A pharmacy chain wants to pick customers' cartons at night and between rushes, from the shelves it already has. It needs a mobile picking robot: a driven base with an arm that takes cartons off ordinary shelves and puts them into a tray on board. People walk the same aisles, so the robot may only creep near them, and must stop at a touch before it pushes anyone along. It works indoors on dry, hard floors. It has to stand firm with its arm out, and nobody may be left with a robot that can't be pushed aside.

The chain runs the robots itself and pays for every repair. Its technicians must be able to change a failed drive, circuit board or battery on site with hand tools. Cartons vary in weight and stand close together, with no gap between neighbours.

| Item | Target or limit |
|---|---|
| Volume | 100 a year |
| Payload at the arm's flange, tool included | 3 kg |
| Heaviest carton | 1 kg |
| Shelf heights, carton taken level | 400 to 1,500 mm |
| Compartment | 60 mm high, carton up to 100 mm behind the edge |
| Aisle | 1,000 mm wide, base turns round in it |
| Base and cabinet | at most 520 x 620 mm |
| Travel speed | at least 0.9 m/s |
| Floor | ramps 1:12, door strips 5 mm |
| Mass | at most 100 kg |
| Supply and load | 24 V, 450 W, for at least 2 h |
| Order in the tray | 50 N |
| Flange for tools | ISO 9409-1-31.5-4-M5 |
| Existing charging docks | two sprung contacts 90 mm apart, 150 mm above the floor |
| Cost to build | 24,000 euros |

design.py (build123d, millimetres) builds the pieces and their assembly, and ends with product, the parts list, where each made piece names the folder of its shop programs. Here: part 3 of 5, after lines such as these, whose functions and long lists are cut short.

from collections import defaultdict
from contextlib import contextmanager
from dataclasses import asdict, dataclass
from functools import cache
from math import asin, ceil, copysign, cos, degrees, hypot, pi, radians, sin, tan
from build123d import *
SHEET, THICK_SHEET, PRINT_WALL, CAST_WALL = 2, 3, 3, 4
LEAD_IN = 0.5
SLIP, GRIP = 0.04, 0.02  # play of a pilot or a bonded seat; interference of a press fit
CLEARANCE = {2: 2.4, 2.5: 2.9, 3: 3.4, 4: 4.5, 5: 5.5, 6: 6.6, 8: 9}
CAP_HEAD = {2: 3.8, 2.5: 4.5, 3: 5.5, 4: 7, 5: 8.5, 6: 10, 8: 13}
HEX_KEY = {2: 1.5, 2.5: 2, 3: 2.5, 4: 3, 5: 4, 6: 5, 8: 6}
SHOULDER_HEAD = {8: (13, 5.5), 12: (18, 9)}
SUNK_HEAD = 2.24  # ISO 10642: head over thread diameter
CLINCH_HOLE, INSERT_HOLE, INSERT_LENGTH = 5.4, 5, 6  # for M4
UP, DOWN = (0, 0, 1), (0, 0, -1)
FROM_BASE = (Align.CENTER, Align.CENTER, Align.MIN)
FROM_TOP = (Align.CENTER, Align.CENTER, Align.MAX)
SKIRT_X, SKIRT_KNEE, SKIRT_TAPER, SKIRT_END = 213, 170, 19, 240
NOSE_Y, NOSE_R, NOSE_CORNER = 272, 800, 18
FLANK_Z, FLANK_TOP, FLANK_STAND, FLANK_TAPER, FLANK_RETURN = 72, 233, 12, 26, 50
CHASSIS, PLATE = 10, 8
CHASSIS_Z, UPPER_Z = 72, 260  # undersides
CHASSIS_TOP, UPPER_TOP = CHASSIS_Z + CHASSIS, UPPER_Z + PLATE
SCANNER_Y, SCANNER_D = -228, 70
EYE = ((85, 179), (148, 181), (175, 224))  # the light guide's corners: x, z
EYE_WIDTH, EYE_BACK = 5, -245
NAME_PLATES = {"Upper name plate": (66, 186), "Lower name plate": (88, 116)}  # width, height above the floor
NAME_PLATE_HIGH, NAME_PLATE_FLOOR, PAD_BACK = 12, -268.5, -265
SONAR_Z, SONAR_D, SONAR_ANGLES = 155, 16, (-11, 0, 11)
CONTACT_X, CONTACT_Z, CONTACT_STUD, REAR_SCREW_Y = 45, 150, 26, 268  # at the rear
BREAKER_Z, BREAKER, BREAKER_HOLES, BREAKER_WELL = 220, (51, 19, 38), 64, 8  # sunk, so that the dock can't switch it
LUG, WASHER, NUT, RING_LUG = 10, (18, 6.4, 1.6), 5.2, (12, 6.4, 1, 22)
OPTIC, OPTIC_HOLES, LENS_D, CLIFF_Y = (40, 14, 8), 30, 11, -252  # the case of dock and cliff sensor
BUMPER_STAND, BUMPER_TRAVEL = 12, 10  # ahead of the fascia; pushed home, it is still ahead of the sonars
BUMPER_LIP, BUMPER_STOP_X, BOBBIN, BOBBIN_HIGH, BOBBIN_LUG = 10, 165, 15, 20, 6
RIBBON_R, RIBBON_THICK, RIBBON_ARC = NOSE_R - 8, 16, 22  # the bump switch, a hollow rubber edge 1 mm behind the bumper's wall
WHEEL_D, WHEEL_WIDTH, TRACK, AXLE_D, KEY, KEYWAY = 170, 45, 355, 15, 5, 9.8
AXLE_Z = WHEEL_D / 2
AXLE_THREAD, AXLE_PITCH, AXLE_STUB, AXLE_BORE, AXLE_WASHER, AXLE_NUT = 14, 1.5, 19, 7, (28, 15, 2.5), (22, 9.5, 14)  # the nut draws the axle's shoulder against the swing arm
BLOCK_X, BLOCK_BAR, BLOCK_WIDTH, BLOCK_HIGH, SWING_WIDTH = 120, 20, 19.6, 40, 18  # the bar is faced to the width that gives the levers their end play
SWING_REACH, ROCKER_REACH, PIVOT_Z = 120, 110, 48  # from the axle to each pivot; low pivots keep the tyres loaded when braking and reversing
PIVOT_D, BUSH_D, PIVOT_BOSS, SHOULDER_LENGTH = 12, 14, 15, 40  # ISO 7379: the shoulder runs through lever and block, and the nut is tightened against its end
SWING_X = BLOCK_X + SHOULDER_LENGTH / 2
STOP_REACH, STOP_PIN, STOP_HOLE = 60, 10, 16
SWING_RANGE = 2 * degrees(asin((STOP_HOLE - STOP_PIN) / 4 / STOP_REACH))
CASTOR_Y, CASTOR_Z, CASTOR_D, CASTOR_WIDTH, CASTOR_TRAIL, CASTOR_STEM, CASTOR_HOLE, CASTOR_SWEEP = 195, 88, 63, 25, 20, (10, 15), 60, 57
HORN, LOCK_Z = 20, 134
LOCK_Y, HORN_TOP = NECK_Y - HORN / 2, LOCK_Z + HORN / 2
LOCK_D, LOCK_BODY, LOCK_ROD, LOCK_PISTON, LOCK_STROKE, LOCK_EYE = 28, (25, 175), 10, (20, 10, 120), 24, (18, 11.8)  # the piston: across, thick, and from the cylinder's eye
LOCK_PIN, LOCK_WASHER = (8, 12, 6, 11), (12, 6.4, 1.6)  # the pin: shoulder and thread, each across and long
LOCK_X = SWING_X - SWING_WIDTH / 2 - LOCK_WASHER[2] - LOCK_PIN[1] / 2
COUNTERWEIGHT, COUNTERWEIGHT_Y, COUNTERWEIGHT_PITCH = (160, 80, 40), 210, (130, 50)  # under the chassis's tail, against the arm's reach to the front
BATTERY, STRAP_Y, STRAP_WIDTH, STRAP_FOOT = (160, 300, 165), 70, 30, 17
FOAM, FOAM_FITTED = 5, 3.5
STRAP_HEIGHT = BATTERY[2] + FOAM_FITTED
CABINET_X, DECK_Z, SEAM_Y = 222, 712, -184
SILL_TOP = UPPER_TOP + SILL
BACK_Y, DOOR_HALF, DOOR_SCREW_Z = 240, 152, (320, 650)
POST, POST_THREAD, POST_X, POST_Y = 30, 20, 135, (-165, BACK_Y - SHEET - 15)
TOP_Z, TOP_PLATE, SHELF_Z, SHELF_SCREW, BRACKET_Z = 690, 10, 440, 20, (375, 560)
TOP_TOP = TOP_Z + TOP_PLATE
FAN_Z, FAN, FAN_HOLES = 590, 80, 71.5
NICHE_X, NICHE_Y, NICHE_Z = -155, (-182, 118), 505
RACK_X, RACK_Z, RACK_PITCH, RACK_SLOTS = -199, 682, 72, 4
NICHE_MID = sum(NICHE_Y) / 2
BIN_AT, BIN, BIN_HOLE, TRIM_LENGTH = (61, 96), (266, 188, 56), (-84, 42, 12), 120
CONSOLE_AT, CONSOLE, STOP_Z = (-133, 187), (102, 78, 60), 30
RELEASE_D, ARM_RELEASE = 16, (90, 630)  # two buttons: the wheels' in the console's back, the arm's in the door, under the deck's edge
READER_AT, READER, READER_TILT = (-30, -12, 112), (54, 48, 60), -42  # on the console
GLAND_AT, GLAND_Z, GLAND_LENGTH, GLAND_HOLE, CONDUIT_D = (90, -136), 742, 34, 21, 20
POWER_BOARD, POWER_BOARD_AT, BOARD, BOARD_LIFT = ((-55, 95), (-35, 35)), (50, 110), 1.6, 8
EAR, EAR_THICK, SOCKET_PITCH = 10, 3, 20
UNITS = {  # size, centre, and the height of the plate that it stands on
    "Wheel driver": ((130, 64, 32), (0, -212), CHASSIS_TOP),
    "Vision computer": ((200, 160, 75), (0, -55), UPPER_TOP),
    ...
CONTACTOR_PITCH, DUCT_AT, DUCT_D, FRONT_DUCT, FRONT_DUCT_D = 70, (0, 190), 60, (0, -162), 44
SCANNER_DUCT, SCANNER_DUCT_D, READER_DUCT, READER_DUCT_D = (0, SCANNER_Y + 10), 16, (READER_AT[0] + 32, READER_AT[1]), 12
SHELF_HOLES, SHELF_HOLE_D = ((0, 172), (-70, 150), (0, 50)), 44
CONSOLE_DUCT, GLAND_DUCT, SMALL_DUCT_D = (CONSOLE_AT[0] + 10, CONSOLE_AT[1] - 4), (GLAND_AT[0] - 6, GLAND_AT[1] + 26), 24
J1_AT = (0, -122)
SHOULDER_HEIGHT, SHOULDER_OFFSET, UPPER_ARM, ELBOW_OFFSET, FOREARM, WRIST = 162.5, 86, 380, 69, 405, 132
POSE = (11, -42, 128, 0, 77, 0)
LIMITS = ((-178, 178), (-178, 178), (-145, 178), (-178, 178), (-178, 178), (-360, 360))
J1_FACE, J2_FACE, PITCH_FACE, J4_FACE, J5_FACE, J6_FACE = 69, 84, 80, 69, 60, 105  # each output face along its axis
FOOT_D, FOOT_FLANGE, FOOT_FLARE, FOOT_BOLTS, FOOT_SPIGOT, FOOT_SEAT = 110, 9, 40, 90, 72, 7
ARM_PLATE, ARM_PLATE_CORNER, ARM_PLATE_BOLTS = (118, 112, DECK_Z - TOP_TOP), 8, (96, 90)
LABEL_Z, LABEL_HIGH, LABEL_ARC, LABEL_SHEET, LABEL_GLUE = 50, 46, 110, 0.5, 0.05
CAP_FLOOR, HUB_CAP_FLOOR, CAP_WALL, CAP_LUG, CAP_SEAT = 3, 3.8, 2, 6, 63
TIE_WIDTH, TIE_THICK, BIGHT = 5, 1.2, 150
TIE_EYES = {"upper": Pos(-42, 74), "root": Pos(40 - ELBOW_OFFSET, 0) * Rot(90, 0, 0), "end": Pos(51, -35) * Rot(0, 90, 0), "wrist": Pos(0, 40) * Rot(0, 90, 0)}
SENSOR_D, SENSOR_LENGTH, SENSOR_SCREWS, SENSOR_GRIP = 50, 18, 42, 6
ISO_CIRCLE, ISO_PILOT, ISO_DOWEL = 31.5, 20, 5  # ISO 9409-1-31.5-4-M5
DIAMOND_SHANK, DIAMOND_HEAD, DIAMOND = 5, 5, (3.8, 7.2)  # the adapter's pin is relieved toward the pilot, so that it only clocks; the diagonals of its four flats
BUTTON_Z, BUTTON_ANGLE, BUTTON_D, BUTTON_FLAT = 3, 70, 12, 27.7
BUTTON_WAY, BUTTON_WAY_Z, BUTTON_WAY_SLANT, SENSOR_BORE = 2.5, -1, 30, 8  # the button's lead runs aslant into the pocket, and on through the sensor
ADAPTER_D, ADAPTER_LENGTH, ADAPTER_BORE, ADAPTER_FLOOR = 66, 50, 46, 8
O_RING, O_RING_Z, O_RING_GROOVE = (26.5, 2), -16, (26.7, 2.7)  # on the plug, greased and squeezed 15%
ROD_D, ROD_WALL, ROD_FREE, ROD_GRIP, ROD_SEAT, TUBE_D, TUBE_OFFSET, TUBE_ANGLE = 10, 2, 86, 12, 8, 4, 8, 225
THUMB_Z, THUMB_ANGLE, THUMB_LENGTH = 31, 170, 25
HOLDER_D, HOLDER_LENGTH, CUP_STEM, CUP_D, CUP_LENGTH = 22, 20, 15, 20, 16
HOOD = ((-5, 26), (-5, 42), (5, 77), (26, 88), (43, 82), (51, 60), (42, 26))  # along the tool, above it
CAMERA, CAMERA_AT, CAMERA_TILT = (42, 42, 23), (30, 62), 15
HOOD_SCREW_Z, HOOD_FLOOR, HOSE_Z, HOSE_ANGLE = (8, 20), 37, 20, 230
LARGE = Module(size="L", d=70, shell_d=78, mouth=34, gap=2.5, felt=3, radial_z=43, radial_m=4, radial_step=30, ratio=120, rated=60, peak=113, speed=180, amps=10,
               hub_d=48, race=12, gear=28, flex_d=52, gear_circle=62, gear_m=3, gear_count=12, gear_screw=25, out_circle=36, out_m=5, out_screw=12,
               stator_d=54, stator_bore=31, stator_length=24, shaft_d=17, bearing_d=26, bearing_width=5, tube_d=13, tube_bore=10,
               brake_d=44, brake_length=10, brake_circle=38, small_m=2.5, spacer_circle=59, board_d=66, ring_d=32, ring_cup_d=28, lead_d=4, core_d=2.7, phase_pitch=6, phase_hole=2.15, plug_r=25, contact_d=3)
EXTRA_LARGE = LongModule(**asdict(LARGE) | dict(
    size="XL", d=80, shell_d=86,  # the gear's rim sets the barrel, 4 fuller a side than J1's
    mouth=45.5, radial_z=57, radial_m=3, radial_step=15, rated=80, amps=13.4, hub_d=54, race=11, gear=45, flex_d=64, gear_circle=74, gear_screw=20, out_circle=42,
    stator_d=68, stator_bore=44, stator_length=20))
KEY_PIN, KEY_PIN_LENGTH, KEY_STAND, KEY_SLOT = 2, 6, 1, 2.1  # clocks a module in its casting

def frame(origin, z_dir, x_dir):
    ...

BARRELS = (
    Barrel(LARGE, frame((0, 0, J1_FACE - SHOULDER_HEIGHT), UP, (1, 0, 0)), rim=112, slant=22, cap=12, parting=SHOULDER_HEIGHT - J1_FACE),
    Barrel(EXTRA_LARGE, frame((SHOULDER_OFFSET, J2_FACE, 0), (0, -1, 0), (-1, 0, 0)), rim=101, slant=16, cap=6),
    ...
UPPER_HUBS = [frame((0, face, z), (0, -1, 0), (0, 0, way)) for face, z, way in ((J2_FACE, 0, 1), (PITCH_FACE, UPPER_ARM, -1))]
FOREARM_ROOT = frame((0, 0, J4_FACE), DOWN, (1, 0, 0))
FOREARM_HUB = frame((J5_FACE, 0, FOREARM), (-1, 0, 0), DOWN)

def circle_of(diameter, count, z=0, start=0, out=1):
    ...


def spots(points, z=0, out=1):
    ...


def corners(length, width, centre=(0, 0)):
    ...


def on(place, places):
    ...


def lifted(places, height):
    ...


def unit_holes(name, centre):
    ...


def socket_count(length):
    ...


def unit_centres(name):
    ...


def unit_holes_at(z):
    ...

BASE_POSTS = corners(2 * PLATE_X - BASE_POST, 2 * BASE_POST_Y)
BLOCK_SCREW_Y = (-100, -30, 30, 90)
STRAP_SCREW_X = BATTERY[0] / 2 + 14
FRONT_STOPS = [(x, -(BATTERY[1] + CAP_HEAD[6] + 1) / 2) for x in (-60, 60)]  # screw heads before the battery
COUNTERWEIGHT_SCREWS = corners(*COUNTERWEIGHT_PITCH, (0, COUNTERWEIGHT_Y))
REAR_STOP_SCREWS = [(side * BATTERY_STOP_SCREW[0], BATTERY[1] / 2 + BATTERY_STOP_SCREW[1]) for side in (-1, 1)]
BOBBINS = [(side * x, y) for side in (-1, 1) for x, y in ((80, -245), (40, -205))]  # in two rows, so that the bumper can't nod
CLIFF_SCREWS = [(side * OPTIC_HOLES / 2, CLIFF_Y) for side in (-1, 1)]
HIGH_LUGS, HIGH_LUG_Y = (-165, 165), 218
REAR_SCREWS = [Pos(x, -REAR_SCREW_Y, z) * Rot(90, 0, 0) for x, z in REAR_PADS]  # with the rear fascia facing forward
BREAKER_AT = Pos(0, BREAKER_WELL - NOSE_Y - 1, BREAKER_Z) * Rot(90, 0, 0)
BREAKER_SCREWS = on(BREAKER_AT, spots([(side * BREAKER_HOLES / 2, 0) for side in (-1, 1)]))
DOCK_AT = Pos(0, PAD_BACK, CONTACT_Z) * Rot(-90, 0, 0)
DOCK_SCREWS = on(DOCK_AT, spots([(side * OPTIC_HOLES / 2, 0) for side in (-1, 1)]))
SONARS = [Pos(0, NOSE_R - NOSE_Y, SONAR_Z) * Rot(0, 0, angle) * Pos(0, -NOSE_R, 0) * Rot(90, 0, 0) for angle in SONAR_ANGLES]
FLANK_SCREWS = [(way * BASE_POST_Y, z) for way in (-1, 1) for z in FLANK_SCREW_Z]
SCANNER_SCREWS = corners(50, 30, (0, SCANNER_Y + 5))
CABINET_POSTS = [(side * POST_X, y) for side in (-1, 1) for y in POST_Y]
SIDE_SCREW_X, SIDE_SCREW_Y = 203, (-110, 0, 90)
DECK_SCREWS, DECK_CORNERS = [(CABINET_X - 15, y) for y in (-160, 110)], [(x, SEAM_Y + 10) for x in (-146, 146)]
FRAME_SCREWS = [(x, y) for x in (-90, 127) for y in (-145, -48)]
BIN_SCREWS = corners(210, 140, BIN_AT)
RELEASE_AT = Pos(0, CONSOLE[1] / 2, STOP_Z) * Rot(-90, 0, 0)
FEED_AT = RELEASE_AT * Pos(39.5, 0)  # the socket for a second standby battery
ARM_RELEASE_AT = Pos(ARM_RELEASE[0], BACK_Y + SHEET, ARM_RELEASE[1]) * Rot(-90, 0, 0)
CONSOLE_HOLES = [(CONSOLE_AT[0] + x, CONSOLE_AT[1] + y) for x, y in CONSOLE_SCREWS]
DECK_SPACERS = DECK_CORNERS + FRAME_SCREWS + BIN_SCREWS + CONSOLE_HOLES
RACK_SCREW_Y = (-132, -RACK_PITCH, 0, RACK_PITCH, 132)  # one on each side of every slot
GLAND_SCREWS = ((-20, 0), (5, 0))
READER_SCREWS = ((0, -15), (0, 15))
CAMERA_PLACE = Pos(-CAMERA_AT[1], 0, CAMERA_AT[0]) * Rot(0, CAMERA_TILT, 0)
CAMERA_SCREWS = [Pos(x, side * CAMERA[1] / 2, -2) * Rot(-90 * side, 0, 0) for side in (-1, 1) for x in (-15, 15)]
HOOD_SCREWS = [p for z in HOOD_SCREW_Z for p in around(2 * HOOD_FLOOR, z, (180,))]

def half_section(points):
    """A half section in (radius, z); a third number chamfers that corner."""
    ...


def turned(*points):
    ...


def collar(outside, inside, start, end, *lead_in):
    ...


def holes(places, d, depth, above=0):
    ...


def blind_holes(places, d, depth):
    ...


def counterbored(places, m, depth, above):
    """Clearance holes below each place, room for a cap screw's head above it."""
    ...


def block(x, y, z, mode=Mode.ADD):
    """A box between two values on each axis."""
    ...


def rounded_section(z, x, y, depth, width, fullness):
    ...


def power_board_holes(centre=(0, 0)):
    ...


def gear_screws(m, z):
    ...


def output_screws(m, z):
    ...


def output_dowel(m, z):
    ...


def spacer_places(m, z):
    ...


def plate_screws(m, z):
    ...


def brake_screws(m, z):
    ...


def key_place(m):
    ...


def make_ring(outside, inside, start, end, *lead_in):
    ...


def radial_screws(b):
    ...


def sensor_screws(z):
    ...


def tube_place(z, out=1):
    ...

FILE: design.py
def make_tool_rod():
    return make_ring(ROD_D, ROD_D - 2 * ROD_WALL, 0, ROD_GRIP + ROD_FREE + ROD_SEAT)


def make_cup_holder():
    r = HOLDER_D / 2
    with BuildPart() as holder:
        turned((0, 0), (r, 0, 0.6), (r, HOLDER_LENGTH, 1), (CUP_STEM / 2, HOLDER_LENGTH, LEAD_IN), (CUP_STEM / 2, ROD_SEAT + 4.5), (0, ROD_SEAT + 4.5))
        blind_holes(spots([(0, 0)], 0, -1), ROD_D + 0.1, ROD_SEAT)
        blind_holes(tube_place(0, -1), TUBE_D + 0.1, ROD_SEAT + 6.5)
    return holder.part


def make_camera_hood():
    half = CAMERA[1] / 2
    with BuildPart() as hood:
        with BuildSketch(Plane(origin=(0, 0, 0), x_dir=UP, z_dir=(0, -1, 0))) as cheek:
            Polygon(*HOOD, align=None)
            fillet([v for v in cheek.vertices() if v.Y > HOOD_FLOOR], 8)
        extrude(amount=half + PRINT_WALL, both=True)
        block((-100, -HOOD_FLOOR), (-half, half), (-20, 70), Mode.SUBTRACT)
        Cylinder(ADAPTER_D / 2, 200, mode=Mode.SUBTRACT)
        holes(HOOD_SCREWS, CLEARANCE[4], 6)
        holes(on(CAMERA_PLACE, CAMERA_SCREWS), CLEARANCE[3], 0, PRINT_WALL)
    return hood.part


# ---------------------------------------------------------------- bought parts


def key_socket(m, top, depth):
    with BuildSketch(Plane.XY.offset(top)) as socket:
        RegularPolygon(HEX_KEY[m] / 2, 6, major_radius=False)
    extrude(socket.sketch, -depth, mode=Mode.SUBTRACT)


def make_screw(m, length):
    with BuildPart() as screw:
        turned((0, -length), (m / 2, -length, min(0.12 * m, 0.6)), (m / 2, 0), (CAP_HEAD[m] / 2, 0), (CAP_HEAD[m] / 2, m, 0.1 * m), (0, m))
        key_socket(m, m, 0.55 * m)
    return screw.part


def make_sunk_screw(m, length):
    head = SUNK_HEAD * m / 2
    with BuildPart() as screw:
        turned((0, -length), (m / 2, -length, 0.1 * m), (m / 2, m / 2 - head), (head, 0), (0, 0))
        key_socket(max(key for key in HEX_KEY if key < m), 0, 0.44 * m)
    return screw.part


def make_button_screw(m, length):
    with BuildPart() as screw:
        turned((0, -length), (m / 2, -length, 0.12 * m), (m / 2, 0), (0.95 * m, 0), (0.95 * m, 0.08 * m), (0.75 * m, 0.35 * m), (0.4 * m, 0.55 * m), (0, 0.55 * m))
        key_socket(max(key for key in HEX_KEY if key < m), 0.55 * m, 0.4 * m)
    return screw.part


def make_shoulder_screw(d, length, m, thread):  # ISO 7379
    head, high = SHOULDER_HEAD[d]
    with BuildPart() as screw:
        turned((0, -length - thread), (m / 2, -length - thread, 0.08 * m), (m / 2, -length), (d / 2 - 0.02, -length), (d / 2 - 0.02, 0), (head / 2, 0), (head / 2, high, 0.8), (0, high))
        key_socket(max(key for key in HEX_KEY if key < m), high, 0.55 * high)
    return screw.part


def make_dowel(d, length):
    with BuildPart() as dowel:
        turned((0, 0), (d / 2, 0, 0.1 * d), (d / 2, length, 0.1 * d), (0, length))
    return dowel.part


def make_diamond_pin():  # its two lands face along y
    with BuildPart() as pin:
        add(make_dowel(ISO_DOWEL, DIAMOND_SHANK + DIAMOND_HEAD))
        with BuildSketch(Plane.XY.offset(DIAMOND_SHANK)):
            x, y = DIAMOND[0] / 2, DIAMOND[1] / 2
            Circle(ISO_DOWEL)
            Polygon((x, 0), (0, y), (-x, 0), (0, -y), align=None, mode=Mode.SUBTRACT)
        extrude(amount=DIAMOND_HEAD, mode=Mode.SUBTRACT)
    return pin.part


def make_nut(m, flats, thick):
    with BuildPart() as nut:
        with BuildSketch():
            RegularPolygon(flats / 2, 6, major_radius=False)
            Circle(m / 2, mode=Mode.SUBTRACT)
        extrude(amount=thick)
    return nut.part


def make_lock_nut(m, flats, thick, high):  # ISO 7040
    with BuildPart() as nut:
        add(make_nut(m, flats, thick))
        turned((m / 2, thick), (0.47 * flats, thick), (0.47 * flats, high, 0.07 * flats), (m / 2, high))
    return nut.part


def make_hex_spacer(m, length, stud, depth=6):
    with BuildPart() as spacer:
        with BuildSketch():
            RegularPolygon(m - 0.25, 6, major_radius=False, rotation=30)
        extrude(amount=length)
        Cylinder(m / 2, stud, align=FROM_TOP)
        holes(spots([(0, 0)], length), m, depth)
    return spacer.part


def make_module_spacer(m):
    return make_hex_spacer(m.small_m, m.board - m.plate_end, m.spacer_stud)


def make_clinch_nut():
    with BuildPart() as nut:
        turned((2, -0.9), (CLINCH_HOLE / 2, -0.9), (CLINCH_HOLE / 2, 0), (3.95, 0), (3.95, 2), (2, 2))
    return nut.part


def make_slot_nut():  # for slot 8, drawn from the post's face
    with BuildPart() as nut:
        with BuildSketch(Plane.XZ):
            half = ((3.8, -0.4), (3.8, -2.2), (6.5, -2.2), (6.5, -4.8), (4.5, -7))
            Polygon(*reversed(half), *[(-x, z) for x, z in half], align=None)
        extrude(amount=7, both=True)
        with Locations((0, 4.8, -7)):
            Sphere(2)  # the sprung ball that keeps it at its height
        holes([Pos()], 5, 7)
    return nut.part


def make_bush():
    with BuildPart() as bush:
        turned((PIVOT_D / 2 + 0.02, -8), (BUSH_D / 2 + GRIP, -8, 0.3), (BUSH_D / 2 + GRIP, 0), (10, 0), (10, 1), (PIVOT_D / 2 + 0.02, 1))
    return bush.part


WHEEL_MID = TRACK / 2 - SWING_X
AXLE_END = -SWING_WIDTH / 2 - AXLE_STUB


def make_wheel_stator():
    face, seat, thread = SWING_WIDTH / 2, (AXLE_D - SLIP) / 2, AXLE_THREAD / 2
    with BuildPart() as stator:
        turned((0, AXLE_END), (thread, AXLE_END, 1), (thread, 1 - face), (seat, 1 - face, 0.3), (seat, face), (11, face), (11, WHEEL_MID - 15), (55, WHEEL_MID - 15), (55, WHEEL_MID + 15), (0, WHEEL_MID + 15))
        block((0, KEYWAY - 0.3), (-KEY / 2 + 0.02, KEY / 2 - 0.02), (2 - face, face - 2))
        holes(spots([(0, 0)], AXLE_END, -1), AXLE_BORE, AXLE_STUB + SWING_WIDTH + 3)
    return stator.part


def make_wheel_hub():
    near, far = WHEEL_MID - WHEEL_WIDTH / 2, WHEEL_MID + WHEEL_WIDTH / 2
    with BuildPart() as wheel:
        turned((11.03, near), (65, near), (65, far), (0, far), (0, WHEEL_MID + 15.5), (55.5, WHEEL_MID + 15.5), (55.5, WHEEL_MID - 15.1), (11.03, WHEEL_MID - 15.1))
    return wheel.part


def make_tyre():
    with BuildPart() as tyre:
        collar(WHEEL_D, 130, WHEEL_MID - WHEEL_WIDTH / 2, WHEEL_MID + WHEEL_WIDTH / 2)
        fillet(tyre.edges().filter_by(GeomType.CIRCLE).group_by(SortBy.RADIUS)[-1], 8)
    return tyre.part


def lock_eye(z):
    with BuildSketch(Plane.XZ) as ring:
        with Locations((0, z)):
            Circle(LOCK_EYE[0] / 2)
            Circle(LOCK_PIN[0] / 2 + 0.01, mode=Mode.SUBTRACT)
    extrude(ring.sketch, LOCK_EYE[1] / 2, both=True)


def make_lock_cylinder():  # from its eye along z; the valve between its two chambers shuts without power
    r, neck, gland, (start, end), (bore, thick, at) = LOCK_D / 2, LOCK_ROD / 2, LOCK_ROD / 2 + 0.03, LOCK_BODY, LOCK_PISTON
    near, far = (at + way * (thick + LOCK_STROKE) / 2 for way in (-1, 1))
    with BuildPart() as cylinder:
        turned((0, 6), (neck, 6), (neck, start), (r, start, 2), (r, end, 2), (gland, end), (gland, far), (bore / 2 + 0.03, far), (bore / 2 + 0.03, near), (0, near))
        lock_eye(0)
    return cylinder.part


def make_lock_rod():
    r, (d, thick, at), end = LOCK_ROD / 2, LOCK_PISTON, 2 * LOCK_Y
    with BuildPart() as rod:
        turned((0, at - thick / 2), (d / 2, at - thick / 2), (d / 2, at + thick / 2), (r, at + thick / 2), (r, end - 6), (0, end - 6))
        lock_eye(end)
    return rod.part


CASTOR_AXLE = (0, CASTOR_TRAIL, CASTOR_D / 2 - CASTOR_Z)


def make_castor_stem():
    m, length = CASTOR_STEM
    with BuildPart() as stem:
        with BuildSketch():
            RegularPolygon(8.5, 6, major_radius=False)
        extrude(amount=-5)
        turned((0, length), (m / 2, length, 0.8), (m / 2, -5), (19, -5), (19, -11), (5, -11), (5, -15.1), (8, -15.1), (8, -17), (0, -17))
    return stem.part


def make_castor_fork():
    (_, y, z), half = CASTOR_AXLE, CASTOR_WIDTH / 2
    with BuildPart() as fork:
        with BuildSketch(Plane.YZ):
            Polygon((-18, -11.05), (-18, -17), (y - 6, z - 6), (y + 7, z - 6), (y + 7, z + 6), (18, -11.05), align=None)
        extrude(amount=half + 2.6, both=True)
        block((-half - 0.1, half + 0.1), (-50, 50), (-CASTOR_Z, -15), Mode.SUBTRACT)
        holes([Pos()], 10.06, 16)
        with Locations(Pos(CASTOR_AXLE) * Rot(0, 90, 0)):
            Cylinder(3, CASTOR_WIDTH + 5.2)
    return fork.part


def make_castor_wheel():
    with BuildPart() as wheel:
        collar(CASTOR_D, 6.06, -CASTOR_WIDTH / 2, CASTOR_WIDTH / 2)
        fillet(wheel.edges().filter_by(GeomType.CIRCLE).group_by(SortBy.RADIUS)[-1], 5)
    return wheel.part


def make_battery():
    length, width, height = BATTERY
    with BuildPart() as battery:
        Box(length, width, height, align=FROM_BASE)
        chamfer(battery.edges().group_by(Axis.Z)[0] + battery.edges().group_by(Axis.Z)[-1], 3)
        block((-40, 40), (width / 2, width / 2 + 10), (height - 60, height - 40))  # power and data socket
        block((-55, 55), (width / 2, width / 2 + 30), (42, 52))  # handle
        block((-47, 47), (width / 2, width / 2 + 22), (42, 52), Mode.SUBTRACT)
    return battery.part


def make_bobbin():  # its stud points to -z
    with BuildPart() as bobbin:
        turned((0, -CHASSIS), (2, -CHASSIS, 0.5), (2, 0), (BOBBIN / 2, 0), (BOBBIN / 2, BOBBIN_HIGH), (2, BOBBIN_HIGH), (2, BOBBIN_HIGH - 5), (0, BOBBIN_HIGH - 5))
    return bobbin.part


def make_bump_switch():
    r = RIBBON_R + LABEL_GLUE
    with BuildPart() as ribbon:
        revolve(half_section([(r, 0), (r + RIBBON_THICK, 0), (r + RIBBON_THICK, CHASSIS), (r, CHASSIS)]), Axis.Z, RIBBON_ARC)
    return ribbon.part


def make_optic():  # its lens points to -z
    with BuildPart() as sensor:
        Box(*OPTIC, align=FROM_BASE)
        Cylinder(LENS_D / 2, 7, align=FROM_TOP)
        holes(spots([(side * OPTIC_HOLES / 2, 0) for side in (-1, 1)], OPTIC[2]), CLEARANCE[4], OPTIC[2])
    return sensor.part


def make_ring_lug():
    d, bore, thick, reach = RING_LUG
    with BuildPart() as lug:
        Cylinder(d / 2, thick, align=FROM_BASE)
        block((0, reach), (-2.5, 2.5), (0, thick))
        block((reach - 10, reach), (-2.5, 2.5), (0, 5))  # crimp
        holes(spots([(0, 0)], thick), bore, thick)
    return lug.part


def make_unit(name):
    """A boxed unit with a mounting ear at each end, cooling ribs on top and its sockets at the rear."""
    length, width, height = UNITS[name][0]
    with BuildPart() as unit:
        Box(length, width, height, align=FROM_BASE)
        Box(length + 2 * EAR, width, EAR_THICK, align=FROM_BASE)
        holes(spots(unit_holes(name, (0, 0)), EAR_THICK), CLEARANCE[4], EAR_THICK)
        if length > 70:
            with Locations((0, 0, height)):
                with GridLocations(12, 0, length // 12 - 1, 1):
                    Box(6, width, 5, align=FROM_TOP, mode=Mode.SUBTRACT)
        with Locations((0, width / 2, height / 2)):
            with GridLocations(SOCKET_PITCH, 0, socket_count(length), 1):
                Box(14, 6, 10)
    return unit.part


def make_vacuum_pump():
    length, width, height = UNITS["Vacuum pump"][0]
    with BuildPart() as pump:
        Box(length + 2 * EAR, width, EAR_THICK, align=FROM_BASE)
        block((-length / 2, -length / 2 + 42), (-width / 2 + 6, width / 2 - 6), (0, height))
        with Locations(Pos(0, 0, 24) * Rot(0, 90, 0)):
            Cylinder(22, length - 2)
        with Locations(*[(-length / 2 + x, 0, height) for x in (12, 30)]):
            Cylinder(3, 8, align=FROM_BASE)
        holes(spots(unit_holes("Vacuum pump", (0, 0)), EAR_THICK), CLEARANCE[4], EAR_THICK)
    return pump.part


def make_box(length, width, height):
    with BuildPart() as box:
        Box(length, width, height, align=FROM_BASE)
    return box.part


def make_scanner():
    with BuildPart() as scanner:
        with BuildSketch():
            with Locations((0, SCANNER_Y)):
                RectangleRounded(SCANNER_D, SCANNER_D, 8)
        extrude(amount=-30)
        holes(spots(SCANNER_SCREWS), 4, 10)
    return scanner.part


def make_scanner_head():
    with BuildPart() as head:
        turned((0, -60), (SCANNER_D / 2 - 4, -60, 2), (SCANNER_D / 2, -30), (0, -30))
    return head.part


def make_sonar():
    with BuildPart() as sonar:
        turned((0, -14), (SONAR_D / 2, -14, LEAD_IN), (SONAR_D / 2, 0), (SONAR_D / 2 + 1.5, 0), (SONAR_D / 2 + 1.5, 1.2, 0.6), (0, 1.2))
    return sonar.part


def make_breaker():
    with BuildPart() as breaker:
        Box(*BREAKER, align=FROM_TOP)
        Box(BREAKER_HOLES + 10, BREAKER[1] + 5, 2, align=FROM_BASE)
        with Locations(Pos(0, 0, 2) * Rot(0, 10, 0)):
            Box(26, BREAKER[1] - 4, 6)
        holes(spots([(side * BREAKER_HOLES / 2, 0) for side in (-1, 1)], 2), CLEARANCE[4], 2)
    return breaker.part


def make_fan():
    with BuildPart() as fan:
        with BuildSketch():
            RectangleRounded(FAN, FAN, 4)
            Circle(FAN / 2 - 2, mode=Mode.SUBTRACT)
            Circle(15)
            with PolarLocations(FAN / 4 + 5, 7):
                Rectangle(FAN / 2 - 12, 5, rotation=15)
        extrude(amount=25)
        holes(spots(corners(FAN_HOLES, FAN_HOLES), 0, -1), 4, 25)
    return fan.part


def make_stop_button():
    with BuildPart() as button:
        turned((0, -42), (10, -42), (10, -12), (11, -12), (11, 0), (14, 0), (14, 3), (8, 3), (8, 6), (15, 6), (15, 13, 4), (0, 13))
    return button.part


def make_release_button():
    r = RELEASE_D / 2
    with BuildPart() as button:
        turned((0, -22), (r - 1, -22), (r - 1, -10), (r, -10), (r, 0), (r + 1.5, 0), (r + 1.5, 2, 0.6), (0, 2))
    return button.part


def make_feed_socket():
    with BuildPart() as socket:
        turned((0, -14), (3.5, -14), (3.5, -8), (4, -8), (4, 0), (5.5, 0), (5.5, 2, 0.5), (2.8, 2), (2.8, -9), (0, -9))
    return socket.part


def reader_screws():
    return [Pos(a, READER[1] / 2, b) * Rot(-90, 0, 0) for a, b in READER_SCREWS]


def make_code_reader():
    with BuildPart() as reader:
        Box(*READER)
        chamfer(reader.edges(), 5)
        with Locations(*[(x, -8, -READER[2] / 2) for x in (-10, 10)]):
            Cylinder(5, 10, align=FROM_TOP)
        holes(reader_screws(), 4, 8)
    return reader.part


def make_gland():
    with BuildPart() as gland:
        turned((7, -12), (10, -12), (10, 0), (14, 0), (14, 8), (13, 9), (13, GLAND_LENGTH, 1), (CONDUIT_D / 2 + 0.3, GLAND_LENGTH), (CONDUIT_D / 2 + 0.3, 8), (7, 8))
    return gland.part


def make_tie(row, name, slack=0.3):
    """A band round one of a link's sections, with an eye for the conduit."""
    _, x, y, depth, width, fullness = row
    with BuildPart() as tie:
        with BuildSketch():
            for grow, mode in ((2 * TIE_THICK, Mode.ADD), (0, Mode.SUBTRACT)):
                add(Face(rounded_section(0, x, y, depth + slack + grow, width + 0.3 + grow, fullness)), mode=mode)
        extrude(amount=TIE_WIDTH / 2, both=True)
        with Locations(TIE_EYES[name]):
            add(make_ring(CONDUIT_D + 0.2 + 2 * TIE_THICK, CONDUIT_D + 0.2, -TIE_WIDTH / 2, TIE_WIDTH / 2))
    return tie.part


def make_lead_tie(d):
    """A small tie round a lead or the conduit, with its tail cut off."""
    with BuildPart() as tie:
        collar(d + 2, d, -1.25, 1.25)
        block((d / 2 + 0.5, d / 2 + 4), (-2, 2), (-2.25, 2.25))
    return tie.part


def make_edge_trim():
    with BuildPart() as trim:
        block((0, TRIM_LENGTH), (-1.2, SHEET + 1.2), (-5, 1.5))
        block((0, TRIM_LENGTH), (0, SHEET), (-5, 0), Mode.SUBTRACT)
    return trim.part


def make_grommet():
    r = BIN_HOLE[2] / 2 + 0.15
    with BuildPart() as grommet:
        turned((0, -SHEET - 0.8), (r, -SHEET - 0.8, 0.5), (r, 0), (r + 1.5, 0), (r + 1.5, 1.5, 0.7), (0, 1.5))
    return grommet.part


def make_cable_bush(hole, length):
    r = hole / 2 + 0.2
    with BuildPart() as bush:
        turned((r - 1.5, -length), (r, -length, 0.6), (r, 0), (r + 1.8, 0), (r + 1.8, 1.5, 0.6), (r - 1.5, 1.5, 0.6))
    return bush.part


def make_thumb_screw():
    with BuildPart() as screw:
        turned((0, -THUMB_LENGTH), (2, -THUMB_LENGTH, 0.5), (2, 0), (4, 0), (4, 4), (8, 4, 0.5), (8, 9, 1), (0, 9))
    return screw.part


def make_force_sensor():
    at = Pos(0, 0, J6_FACE - WRIST) * Rot(180, 0, 0)
    with BuildPart() as sensor:
        turned((SENSOR_BORE / 2, -SENSOR_LENGTH, 1), (SENSOR_D / 2, -SENSOR_LENGTH, LEAD_IN), (SENSOR_D / 2, 0, 0.3), (ISO_PILOT / 2, 0, 0.3), (ISO_PILOT / 2, -4), (SENSOR_BORE / 2, -4))
        holes(circle_of(ISO_CIRCLE, 4, 0, 45), 5, 10)
        holes(circle_of(ISO_CIRCLE, 1), ISO_DOWEL + GRIP, 6.5)
        counterbored(on(at.inverse(), sensor_screws(J6_FACE - WRIST + SENSOR_LENGTH - SENSOR_GRIP)), 3, SENSOR_GRIP, SENSOR_LENGTH)
    return sensor.part


def make_teach_button():
    with BuildPart() as button:
        turned((0, 0), (BUTTON_D / 2, 0), (BUTTON_D / 2, 1), (4, 1), (2.5, 1.7), (0, 1.7))
    return button.part


def make_tool_socket():
    with BuildPart() as socket:
        turned((0, -8), (4, -8), (4, 0), (5.5, 0), (5.5, 4), (4.5, 4), (4.5, 13), (4, 13), (4, 19), (0, 19))
    return socket.part


def make_tool_lead_plug():
    with BuildPart() as plug:
        turned((0, 19), (4, 19), (4, 14), (5.5, 14, 0.6), (5.5, 36, 2), (0, 36))
    return plug.part


def make_camera():
    with BuildPart() as camera:
        with BuildSketch():
            RectangleRounded(*CAMERA[:2], 2)
        extrude(amount=CAMERA[2] / 2, both=True)
        holes(spots([(0, -9), (0, 9)], CAMERA[2] / 2), 9, 1)
        holes(CAMERA_SCREWS, 3, 5)
    return camera.part


def make_hose_fitting():
    with BuildPart() as fitting:
        turned((1.2, -4), (2.5, -4), (2.5, 0), (4.5, 0), (4.5, 14), (TUBE_D / 2 + 0.05, 14), (TUBE_D / 2 + 0.05, 3), (1.2, 3))
    return fitting.part


def make_o_ring():
    with BuildPart() as ring:
        Torus(sum(O_RING) / 2, O_RING[1] / 2)
    return ring.part


def make_suction_cup(d, length):
    r, stem, waist = d / 2, CUP_STEM / 2 + 0.5, 0.3 * d  # the stem is squeezed into its holder
    first, fold, second = (share * length for share in (0.25, 0.45, 0.7))
    with BuildPart() as cup:
        turned((3, -5), (stem, -5, 1), (stem, 0), (9, 0), (9, 2), (waist, first), (r, fold), (waist, second), (r, length), (r - 1.2, length), (waist - 1.5, second), (r - 2, fold), (3, 3))
    return cup.part


# ---------------------------------------------------------------- where each copy stands, what it moves with, and when it goes in

# Every screw of the arm, the tool, the running gear and the castors is set with medium thread locker.

places, bodies = defaultdict(list), defaultdict(list, base=[])
steps, joins, joints, couples, drives, stops, loops, wheels = [[]], [], [], [], [], [], [], []


def point(place, at=(0, 0, 0)):
    return [round(v, 4) for v in (place * Pos(at)).position]


def heading(place, way=UP):
    return [round(v, 6) for v in ((place * Pos(way)).position - place.position).normalized()]


def way_in(place, way, travel):
    return {"in_place": "tied"} if not way else {"path": way} if isinstance(way, list) else {"from": heading(place, way), "travel": travel}


def put(place, parts, way=UP, travel=60):
    """One step: the (piece, body) pairs of one unit go in at a place, coming from a direction of that place or along a path."""
    names = []
    for piece, body, *shift in parts:
        places[piece].append(place * shift[0] if shift else place)
        names.append(f"{piece}-{len(places[piece])}")
        bodies[body].append(names[-1])
    steps[-1].append({"put": names, **way_in(place, way, travel)})
    return names


def fit(piece, body, place, way=UP, travel=60, **joined):
    """One piece goes in; press=..., glue=... and the like name the copy that it is joined to."""
    name, = put(place, [(piece, body)], way, travel)
    joins.extend([name, other, how] for how, other in joined.items())
    return name


def fit_all(piece, body, spots_, travel=35, **joined):
    return [fit(piece, body, place, UP, travel, **joined) for place in spots_]


@contextmanager
def aside(name, place, way=UP, travel=150):
    """What is fitted inside is built on the bench, and then goes in as one."""
    steps.append([])
    yield
    group = steps.pop()
    steps[-1] += [{"group": name, "steps": group}, {"put": [f"@{name}"], **way_in(place, way, travel)}]


def hinge(name, parent, child, place, way=UP, **more):
    joints.append({"name": name, "type": "hinge", "on": parent, "moves": child, "at": point(place), "axis": heading(place, way), **more})


def level(z, at=(0, 0)):
    return Pos(*at, z)


def bush(hole, panel, place, body="base", travel=20):
    fit(f"Cable bush {hole}", body, place, travel=travel, press=panel)


def units_on(z):
    for name, (_, _, height) in UNITS.items():
        for centre in unit_centres(name) if height == z else ():
            fit(name, "base", level(z, centre), travel=100)
            fit_all("Screw M4x10", "base", spots(unit_holes(name, centre), z + EAR_THICK))


def fit_castor(name, lever_body, at):
    fork, wheel = f"{name} castor fork", f"{name} castor wheel"
    axle = Pos(CASTOR_AXLE) * Rot(0, 90, 0)
    *_, roller = put(at, [("Castor stem", lever_body), ("Castor fork", fork), ("Castor wheel", wheel, axle)], DOWN, 110)
    hinge(fork, lever_body, fork, at)
    hinge(wheel, fork, wheel, at * axle)
    wheels.append([wheel, roller])


def fit_lock(side, name, swing, rocker):
    """The strut hangs on the inner side of both levers."""
    cylinder, rod, face = f"{name} lock", f"{name} lock rod", SWING_X - SWING_WIDTH / 2
    horns = [frame((side * face, y, LOCK_Z), (-side, 0, 0), UP) for y in (-LOCK_Y, LOCK_Y)]
    at = frame((side * LOCK_X, -LOCK_Y, LOCK_Z), (0, 1, 0), UP)
    for body, horn in zip((swing, rocker), horns):
        fit("Washer M6", body, horn, travel=30)
    put(at, [("Lock cylinder", cylinder), ("Lock rod", rod)], (1, 0, 0))
    for body, horn in zip((swing, rocker), lifted(horns, LOCK_WASHER[2] + LOCK_PIN[1])):
        fit("Lock screw", body, horn, travel=35)
    hinge(cylinder, swing, cylinder, at, (0, 1, 0))
    joints.append({"name": rod, "type": "slide", "on": cylinder, "moves": rod, "at": point(at, (0, 0, LOCK_PISTON[2])), "axis": heading(at)})
    loops.append({"between": [rod, rocker], "at": point(at, (0, 0, 2 * LOCK_Y)), "axis": [1, 0, 0]})


def fit_running_gear(side, name):
    block_at, arm_at = (frame((side * x, 0, 0), (1, 0, 0), (0, 1, 0)) for x in (BLOCK_X, SWING_X))
    outward, swing, rocker, wheel = Rot(90 - 90 * side, 0, 0), f"{name} swing", f"{name} rocker", f"{name} wheel"
    front, rear = Pos(-SWING_REACH, PIVOT_Z), Pos(ROCKER_REACH, PIVOT_Z)
    bushes = lambda pivot: [arm_at * pivot * Rot(turn, 0, 0) * Pos(0, 0, SWING_WIDTH / 2) for turn in (0, 180)]
    with aside(f"{name} levers", Pos()):
        arm = fit("Swing arm", swing, arm_at)
        fit_all("Pivot bush", swing, bushes(front), press=arm)
        fit("Link pin", swing, arm_at * Pos(0, PIVOT_Z, -SWING_WIDTH / 2), press=arm)
        with aside(rocker, arm_at, travel=30):
            beam = fit("Rocker", rocker, arm_at * Rot(0, 180, 0))
            fit_all("Pivot bush", rocker, bushes(rear), press=beam)
        stator, rotor, tyre = put(arm_at * Pos(0, AXLE_Z) * outward, [("Wheel stator", swing), ("Wheel hub", wheel), ("Tyre", wheel)])
        stub = arm_at * Pos(0, AXLE_Z) * outward * Rot(180, 0, 0) * Pos(0, 0, SWING_WIDTH / 2)
        fit("Axle washer", swing, stub, travel=30)
        fit("Axle nut", swing, stub * Pos(0, 0, AXLE_WASHER[2]), travel=30)
    with aside(f"{name} block", block_at * outward, DOWN, 60):
        support = fit("Suspension block", "base", block_at)
        pin = fit("Stop pin", "base", block_at * front * Pos(STOP_REACH, 0) * outward * Pos(0, 0, 3 - BLOCK_WIDTH / 2), press=support)
    fit_all("Screw M6x20", "base", spots([(side * BLOCK_X, y) for y in BLOCK_SCREW_Y], CHASSIS_TOP))
    for pivot in (front, rear):
        inside = block_at * pivot * outward * Rot(180, 0, 0) * Pos(0, 0, BLOCK_WIDTH / 2)
        fit("Pivot screw", "base", inside * Rot(180, 0, 0) * Pos(0, 0, SHOULDER_LENGTH), travel=70)
        fit("Washer M10", "base", inside, travel=30)
        fit("Lock nut M10", "base", inside * Pos(0, 0, 2), travel=30)
    hinge(swing, "base", swing, arm_at * front, range=[-SWING_RANGE, SWING_RANGE], holds_by="load")  # the floor sets both levers
    hinge(rocker, "base", rocker, arm_at * rear)
    hinge(wheel, swing, wheel, arm_at * Pos(0, AXLE_Z))
    loops.append({"between": [rocker, swing], "at": point(arm_at, (0, PIVOT_Z, SWING_WIDTH / 4)), "axis": [1, 0, 0], "type": "slot", "along": [0, 1, 0]})
    stops.extend({"joint": swing, "at": way * SWING_RANGE, "between": [arm, pin]} for way in (-1, 1))
    drives.append({"joint": wheel, "by": [stator, rotor], "rated": 6, "peak": 18, "speed": 680, "brake": True})
    wheels.append([wheel, tyre])
    fit_lock(side, name, swing, rocker)
    fit_castor(f"{name} front", swing, Pos(side * SWING_X, -CASTOR_Y, CASTOR_Z))
    fit_castor(f"{name} rear", rocker, Pos(side * SWING_X, CASTOR_Y, CASTOR_Z))


def facing_front(x, y, z):
    return Pos(x, y, z) * Rot(90, 0, 0)


def fit_name_plate(name, panel, ahead=0):
    fit(name, "base", facing_front(0, NAME_PLATE_FLOOR - ahead, NAME_PLATES[name][1]), glue=panel)


REAR = Rot(0, 0, 180)
CONTACT_STUDS = [REAR * DOCK_AT * Pos(side * CONTACT_X, 0) * Rot(0, 0, 90) for side in (1, -1)]  # minus, then plus; their lugs hang down


def fit_rear_fascia():
    """Four screws from outside hold it; with it and the battery stop off, the battery slides out from under its straps."""
    with aside("rear fascia", REAR, (0, -1, 0)):
        panel = fit("Rear fascia", "base", REAR)
        fit_all("Insert M4", "base", on(REAR, DOCK_SCREWS + BREAKER_SCREWS), 20, press=panel)
        for stud in CONTACT_STUDS:  # the first nut holds the stud, and the lug is clamped between the two nuts, metal on metal
            fit("Charging contact", "base", stud * Pos(0, 0, -NOSE_Y - 1 - PAD_BACK) * Rot(180, 0, 0))
            for piece, z in (("Wide washer", 0), ("Nut M6", WASHER[2]), ("Ring lug", WASHER[2] + NUT), ("Lock nut M6", WASHER[2] + NUT + RING_LUG[2])):
                fit(piece, "base", stud * Pos(0, 0, z))
        fit("Dock sensor", "base", REAR * DOCK_AT)
        fit_all("Screw M4x14", "base", on(REAR, lifted(DOCK_SCREWS, OPTIC[2])))
        fit_all("Sonar", "base", on(REAR, SONARS[::2]), glue=panel)
        fit("Breaker", "base", REAR * BREAKER_AT)
        fit_all("Button screw M4x8", "base", on(REAR, lifted(BREAKER_SCREWS, 2)))
    fit_all("Button screw M4x12", "base", on(REAR, REAR_SCREWS))

def fit_base():
    high_lugs = [(x, -HIGH_LUG_Y) for x in HIGH_LUGS]
    chassis = fit("Chassis plate", "base", level(CHASSIS_Z))
    fit_running_gear(-1, "left")
    fit_running_gear(1, "right")
    fit("Counterweight", "base", level(CHASSIS_Z, (0, COUNTERWEIGHT_Y)), DOWN)
    fit_all("Sunk screw M6x20", "base", spots(COUNTERWEIGHT_SCREWS, CHASSIS_TOP))
    fit_all("Base post", "base", spots(BASE_POSTS, CHASSIS_TOP))
    fit_all("Screw M6x20", "base", spots(BASE_POSTS, CHASSIS_Z, -1))
    fit_all("Screw M6x6", "base", spots(FRONT_STOPS, CHASSIS_TOP))
    for k, at in enumerate(spots([(0, -STRAP_Y), (0, STRAP_Y)], CHASSIS_TOP + STRAP_HEIGHT), 1):
        with aside(f"strap {k}", at, travel=200):
            strap = fit("Battery strap", "base", at)
            fit("Foam strip", "base", at * Pos(0, 0, -FOAM), DOWN, 200, glue=strap)
    fit_all("Screw M5x10", "base", spots(corners(2 * STRAP_SCREW_X, 2 * STRAP_Y), CHASSIS_TOP + SHEET))
    units_on(CHASSIS_TOP)
    fit("Cliff sensor", "base", level(CHASSIS_TOP, (0, CLIFF_Y)))
    fit_all("Screw M4x14", "base", spots(CLIFF_SCREWS, CHASSIS_TOP + OPTIC[2]))
    fit("Bump switch", "base", Pos(0, NOSE_R - NOSE_Y, CHASSIS_Z) * Rot(0, 0, -90 - RIBBON_ARC / 2), (1, 0, 0), glue=chassis)
    fit_all("Bobbin", "base", spots(BOBBINS, CHASSIS_Z, -1))
    with aside("bumper", Pos(), (0, -1, 0)):
        fit_name_plate("Lower name plate", fit("Bumper", "base", Pos(0, -BUMPER_STAND)), BUMPER_STAND)
    fit_all("Screw M4x10", "base", spots(BOBBINS, CHASSIS_Z - BOBBIN_HIGH - BOBBIN_LUG, -1))
    with aside("fascia", Pos()):
        panel = fit("Fascia", "base", Pos())
        fit_all("Insert M4", "base", spots(high_lugs, UPPER_Z), 10, press=panel)
        fit_name_plate("Upper name plate", panel)
        fit_all("Sonar", "base", SONARS, glue=panel)
        for side, name in ((1, "Right light guide"), (-1, "Left light guide")):
            guide = fit(name, "base", Pos(), (0, 1, 0), glue=panel)
            fit("Light strip", "base", Pos(side * (EYE[0][0] + 22), EYE_BACK, EYE[0][1] + 1) * Rot(-90, 0, 0), glue=guide)
    with aside("upper plate", Pos(), travel=250):
        plate = fit("Upper plate", "base", level(UPPER_Z))
        for centre, d in ((DUCT_AT, DUCT_D), (FRONT_DUCT, FRONT_DUCT_D), (SCANNER_DUCT, SCANNER_DUCT_D)):
            bush(d, plate, level(UPPER_TOP, centre))
        put(level(UPPER_Z), [("Scanner", "base"), ("Scanner head", "base", Pos(0, SCANNER_Y))], DOWN)
        fit_all("Screw M4x16", "base", spots(SCANNER_SCREWS, UPPER_TOP))
        fit_all("Cabinet post", "base", spots(CABINET_POSTS, UPPER_TOP))
        fit_all("Screw M8x25", "base", spots(CABINET_POSTS, UPPER_Z, -1))
    fit_all("Sunk screw M6x20", "base", spots(BASE_POSTS, UPPER_TOP))
    fit("Sill", "base", level(UPPER_TOP))
    fit_all("Screw M4x18", "base", spots(high_lugs, SILL_TOP))
    for side in (Pos(), REAR):
        skirt = side * frame((-SKIRT_X, 0, 0), (1, 0, 0), (0, 1, 0))
        fit("Side skirt", "base", skirt, DOWN)
        fit_all("Flank spacer", "base", on(skirt, spots(FLANK_SCREWS, 0, -1)))
        fit("Flank panel", "base", skirt * Pos(0, 0, -FLANK_STAND - SHEET), DOWN)
        fit_all("Button screw M4x8", "base", on(skirt, spots(FLANK_SCREWS, -FLANK_STAND - SHEET, -1)))
    fit("Battery", "base", level(CHASSIS_TOP), (0, 1, 0), 450)
    fit("Battery stop", "base", level(CHASSIS_TOP, (0, BATTERY[1] / 2)), (0, 1, 0), 150)
    fit_all("Screw M5x12", "base", spots(REAR_STOP_SCREWS, CHASSIS_TOP + THICK_SHEET), 220)  # through the duct
    fit_rear_fascia()


def fit_cabinet():
    slot = lambda x, y, z, way: frame((x + way[0] * POST / 2, y + way[1] * POST / 2, z), way, (-way[1], way[0], 0))
    shelf_nuts = [slot(x, y, SHELF_Z + SHELF_SCREW, (0, -copysign(1, y), 0)) for x, y in CABINET_POSTS]
    bracket_nuts = [slot(side * POST_X, POST_Y[0], z, (-side, 0, 0)) for z in BRACKET_Z for side in (-1, 1)]
    door_nuts = [slot(side * POST_X, POST_Y[1], z, (0, 1, 0)) for z in DOOR_SCREW_Z for side in (-1, 1)]
    units_on(UPPER_TOP)
    for nut in shelf_nuts + bracket_nuts + door_nuts:
        fit("Slot nut", "base", nut, (0, 1, 0), TOP_Z - nut.position.Z + 20)
    with aside("shelf", Pos(), travel=300):
        top = SHELF_Z + THICK_SHEET
        shelf = fit("Shelf", "base", level(SHELF_Z))
        fit_all("Clinch nut M4", "base", spots(unit_holes_at(top), SHELF_Z, -1), 10, press=shelf)
        for centre in SHELF_HOLES:
            bush(SHELF_HOLE_D, shelf, level(top, centre))
        units_on(top)
        fit_all("Board spacer M3", "base", spots(power_board_holes(POWER_BOARD_AT), top))
        fit("Power board", "base", level(top + BOARD_LIFT, POWER_BOARD_AT))
        fit_all("Screw M3x6", "base", spots(power_board_holes(POWER_BOARD_AT), top + BOARD_LIFT + BOARD))
    fit_all("Screw M5x10", "base", lifted(shelf_nuts, THICK_SHEET), 16)
    plate = fit("Top plate", "base", level(TOP_Z))
    for centre in (CONSOLE_DUCT, GLAND_DUCT):
        bush(SMALL_DUCT_D, plate, level(TOP_TOP, centre))
    fit_all("Screw M8x25", "base", spots(CABINET_POSTS, TOP_TOP))
    plate = fit("Arm plate", "base", level(TOP_TOP, J1_AT))
    fit_all("Screw M6x16", "base", spots(corners(*ARM_PLATE_BOLTS, J1_AT), DECK_Z - 6.5))
    fit_all("Dowel 5x12", "base", on(level(DECK_Z, J1_AT), circle_of(FOOT_BOLTS, 1, -6, 90)), press=plate)
    fit("Conduit bracket", "base", level(TOP_TOP, GLAND_AT))
    fit_all("Screw M4x10", "base", on(level(TOP_TOP, GLAND_AT), spots(GLAND_SCREWS, THICK_SHEET)), 60)
    fit("Gland", "base", level(GLAND_Z, GLAND_AT))
    fit("Gland nut", "base", level(GLAND_Z - THICK_SHEET, GLAND_AT) * Rot(180, 0, 0), travel=14)
    with aside("front cover", Pos(), (0, -1, 0)):
        cover = fit("Front cover", "base", Pos())
        fit("Grille", "base", Pos(), (0, 1, 0), glue=cover)
        for z in BRACKET_Z:
            for turn in (0, 180):
                fit("Cover bracket", "base", Pos(0, 0, z) * Rot(0, turn, 0), (0, 1, 0), glue=cover)
    fit_all("Screw M5x12", "base", lifted(bracket_nuts, 4))
    fit("Left cover", "base", frame((-CABINET_X, 0, 0), (1, 0, 0), (0, 1, 0)), DOWN, 150)
    with aside("right cover", Pos(), (1, 0, 0)):
        cover = fit("Right cover", "base", frame((CABINET_X, 0, 0), (1, 0, 0), (0, 1, 0)))
        fit_all("Clinch nut M4", "base", spots(DECK_SCREWS, DECK_Z - 2 * SHEET, -1), 10, press=cover)
    fit_all("Screw M4x10", "base", spots([(side * SIDE_SCREW_X, y) for side in (-1, 1) for y in SIDE_SCREW_Y], UPPER_TOP + SHEET), DECK_Z - UPPER_Z + 20)
    fit("Niche", "base", frame((NICHE_X + SHEET, 0, 0), (-1, 0, 0), (0, -1, 0)), (0, 1, 0), 220)
    rack = fit("Tool rack", "base", level(RACK_Z - THICK_SHEET, (RACK_X, NICHE_MID)), (-1, 0, 0), 100)
    fit_all("Screw M4x14", "base", [Pos(NICHE_X - THICK_SHEET, NICHE_MID + y, TOP_Z + TOP_PLATE / 2) * Rot(0, -90, 0) for y in RACK_SCREW_Y])
    fit_all("Deck spacer", "base", spots(DECK_SPACERS, TOP_TOP))
    console = level(DECK_Z, CONSOLE_AT)
    deck = fit("Deck", "base", level(DECK_Z - SHEET))
    bush(SMALL_DUCT_D, deck, level(DECK_Z, CONSOLE_DUCT))
    fit_all("Button screw M4x8", "base", spots(DECK_SCREWS + DECK_CORNERS, DECK_Z))
    fit("Deck frame", "base", level(DECK_Z), travel=100)
    tray, front = fit("Bin", "base", level(DECK_Z, BIN_AT)), BIN_AT[1] - BIN[1] / 2
    fit("Edge trim", "base", Pos(BIN_AT[0] - BIN[0] / 2 + 7, front, DECK_Z + BIN[2]), clamp=tray)
    fit("Blind grommet", "base", facing_front(BIN_AT[0] + BIN_HOLE[0], front, DECK_Z + BIN_HOLE[1]), travel=10, press=tray)
    fit_all("Button screw M4x10", "base", spots(FRAME_SCREWS, DECK_Z + THICK_SHEET) + spots(BIN_SCREWS, DECK_Z + SHEET))
    with aside("console", Pos()):
        desk = fit("Console", "base", console)
        bush(READER_DUCT_D, desk, console * level(CONSOLE[2], READER_DUCT))
        button = console * Pos(-CONSOLE[0] / 2, 0, STOP_Z) * Rot(0, -90, 0)
        fit("Stop button", "base", button)
        fit("Stop button nut", "base", button * Rot(180, 0, 0) * Pos(0, 0, PRINT_WALL), travel=41)
        fit("Release button", "base", console * RELEASE_AT)
        fit("Release button nut", "base", console * RELEASE_AT * Rot(180, 0, 0) * Pos(0, 0, PRINT_WALL), travel=20)
        fit("Feed socket", "base", console * FEED_AT)
        fit("Socket nut", "base", console * FEED_AT * Rot(180, 0, 0) * Pos(0, 0, PRINT_WALL), travel=14)
    fit_all("Screw M4x14", "base", spots(CONSOLE_HOLES, DECK_Z + 6), 80)
    reader = console * Pos(READER_AT) * Rot(0, READER_TILT, 0)
    put(reader, [("Code reader", "base"), ("Reader window", "base", Pos(0, 0, READER[2] / 2))], (0, -1, 0))
    fit_all("Screw M4x12", "base", on(reader, lifted(reader_screws(), 6)))
    door = facing_front(0, BACK_Y + SHEET, 0)
    with aside("door", door, DOWN):
        fit("Door", "base", door)
        fit("Fan", "base", door * Pos(0, FAN_Z, SHEET))
        fit_all("Button screw M4x12", "base", on(door, spots(corners(FAN_HOLES, FAN_HOLES, (0, FAN_Z)), 0, -1)))
        fit("Release button", "base", ARM_RELEASE_AT)
        fit("Release button nut", "base", ARM_RELEASE_AT * Rot(180, 0, 0) * Pos(0, 0, SHEET), travel=25)
    fit_all("Button screw M5x12", "base", lifted(door_nuts, 2 * SHEET))
    return rack


def link_frames():
    shoulder = level(DECK_Z + SHOULDER_HEIGHT, J1_AT) * Rot(0, 0, POSE[0] - 90)
    upper = shoulder * Pos(SHOULDER_OFFSET, 0, 0) * Rot(0, POSE[1], 0)
    elbow = upper * Pos(0, 0, UPPER_ARM) * Rot(0, POSE[2], 0)
    forearm = elbow * Pos(-ELBOW_OFFSET, 0, 0) * Rot(0, 0, POSE[3])
    wrist = forearm * Pos(0, 0, FOREARM) * Rot(-POSE[4], 0, 0)
    return shoulder, upper, elbow, forearm, wrist, wrist * Rot(0, 0, POSE[5])


LINKS = ("base", "shoulder", "upper arm", "elbow", "forearm", "wrist", "hand")
SHOULDER_AT, UPPER_AT, ELBOW_AT, FOREARM_AT, WRIST_AT, HAND_AT = link_frames()
FOOT_AT, FLANGE_AT, TOOL_AT = level(DECK_Z, J1_AT), HAND_AT * BARRELS[5].at, HAND_AT * Pos(0, 0, WRIST)
AXES = ((SHOULDER_AT, UP), (UPPER_AT, (0, 1, 0)), (ELBOW_AT, (0, 1, 0)), (FOREARM_AT, UP), (WRIST_AT, (-1, 0, 0)), (HAND_AT, UP))
# For each joint: the link that houses its module and that link's frame, then the link on its output and the output's place.
MOUNTS = (("shoulder", SHOULDER_AT, "base", FOOT_AT * Pos(0, 0, J1_FACE)), ("shoulder", SHOULDER_AT, "upper arm", UPPER_AT * UPPER_HUBS[0]),
          ("elbow", ELBOW_AT, "upper arm", UPPER_AT * UPPER_HUBS[1]), ("elbow", ELBOW_AT, "forearm", FOREARM_AT * FOREARM_ROOT),
          ("wrist", WRIST_AT, "forearm", FOREARM_AT * FOREARM_HUB), ("wrist", WRIST_AT, "hand", FLANGE_AT))


def fit_module(k):
    """Builds joint k's module on the bench and slides it dry into its casting, where the radial screws carry torque and the seat takes the tilt.

    With the next link off, its plugs drawn and those screws out, it pulls out by the output's threads, board and all."""
    b, (case, link, output, out), joint = BARRELS[k], MOUNTS[k], f"J{k + 1}"
    m, at, rotor = b.module, link * b.module_at, f"J{k + 1} rotor"
    size = lambda piece: f"{piece} {(LARGE if piece in m.shared else m).size}"
    rear = at * Pos(0, 0, m.plate_end - LARGE.plate_end if m.shared else 0)  # the place of brake and encoder rings
    bearing = [(size("Ball bearing outer"), case), (size("Ball bearing inner"), rotor)]
    with aside(f"{joint} module", at, DOWN, 110):
        housing = fit(size("Motor housing"), case, at)
        fit_all("Key pin", case, on(at, lifted(key_place(m), KEY_STAND - KEY_PIN_LENGTH)), press=housing)
        front = put(at * Pos(0, 0, m.front_bearing), bearing)
        stator = fit(size("Stator"), case, at, glue=housing)
        with aside(rotor, at, travel=80):
            shaft = fit(size("Rotor shaft"), rotor, at)
            magnets = fit(size("Rotor"), rotor, at, glue=shaft)
        back = put(at * Pos(0, 0, m.rear_bearing), bearing)
        plate = fit(size("Bearing plate"), case, at)
        if m is EXTRA_LARGE:
            fit_all(f"Screw M{m.small_m}x{m.plate_screw}", case, on(at, plate_screws(m, m.plate_end)))
        fit_all(size("Board spacer"), case, on(at, spacer_places(m, m.plate_end)))
        put(rear, [(size("Brake"), case), (size("Brake disc"), rotor)])
        fit_all(f"Screw M{m.small_m}x{m.brake_length + 4}", case, on(at, brake_screws(m, m.plate_end + m.brake_length)))
        fit(size("Motor encoder ring"), rotor, rear, glue=shaft)
        clocked = at.inverse() * out
        wave = fit(size("Wave generator"), rotor, at, DOWN, glue=shaft)
        fit(size("Shaft seal"), rotor, at * Pos(0, 0, m.wave), DOWN, press=wave)
        _, race, spline, flexspline = put(at, [(size("Output bearing outer"), case), (size("Output bearing inner"), output, clocked), (size("Circular spline"), case),
                                               (size("Flexspline"), output, clocked)], DOWN)
        fit_all(f"Screw M{m.gear_m}x{m.gear_screw}", case, on(at, gear_screws(m, m.gear_seat)))
        tube = fit(size("Cable tube"), output, out, DOWN, 100, glue=race)
        fit(size("Output encoder ring"), output, rear * clocked, glue=tube)
        fit(size("Driver board"), case, at * Pos(0, 0, m.board))
        fit_all(f"Screw M{m.small_m}x5", case, on(at, spacer_places(m, m.board + BOARD)))
    casting = f"{case.capitalize()}-1"
    joins.extend([[front[0], housing, "glue"], [back[0], plate, "glue"], [front[1], shaft, "press"], [back[1], shaft, "press"]])
    fit_all(f"Sunk screw M{m.radial_m}x{2 * m.radial_m + 2}", case, on(link * b.at, radial_screws(b)), 14)
    fit(size("Seam seal"), case, at * Pos(0, 0, m.seam - m.felt), DOWN, glue=spline if m is EXTRA_LARGE else casting)
    hinge(joint, LINKS[k], LINKS[k + 1], *AXES[k], range=[limit - POSE[k] for limit in LIMITS[k]])
    hinge(rotor, case, rotor, *AXES[k])
    couples.append({"follows": rotor, "drive": joint, "ratio": -m.ratio if case == LINKS[k] else m.ratio, "between": [wave, flexspline], "unit": True})
    drives.append({"joint": joint, "by": [stator, magnets], "rated": m.rated, "peak": m.peak, "speed": m.speed, "brake": True})


def fit_link(piece, body, place, way, *outputs):
    """A link goes on with a dowel for each of those joints' output rings. The dowels are pressed in on the bench, with an anvil behind the link's end wall."""
    with aside(f"dowelled {piece.lower()}", place, way, 60):
        link = fit(piece, body, place, way)
        for k in outputs:
            m, out = BARRELS[k].module, MOUNTS[k][3]
            fit(f"Dowel {m.out_m}x{2 * m.dowel_stand}", body, out * output_dowel(m, m.dowel_stand)[0], DOWN, 45, press=link)
    return link


def screw_output(k, link):
    m, (_, _, output, out), travel = BARRELS[k].module, MOUNTS[k], 80 if k == 0 else 35
    fit_all(f"Screw M{m.out_m}x{m.out_screw}", output, on(out, output_screws(m, -m.wall)), travel)
    if output != "hand":  # no lead passes through J6
        bush(m.way_d, link, out * Pos(0, 0, -m.wall) * Rot(180, 0, 0), output, travel)


def close_hub(k, cap, screws, floor=CAP_FLOOR):
    _, _, output, out = MOUNTS[k]
    at = out * Pos(0, 0, -BARRELS[k].module.wall) * Rot(180, 0, 0)
    fit(cap, output, at)
    fit_all("Screw M2.5x8", output, on(at, spots(screws, floor)))
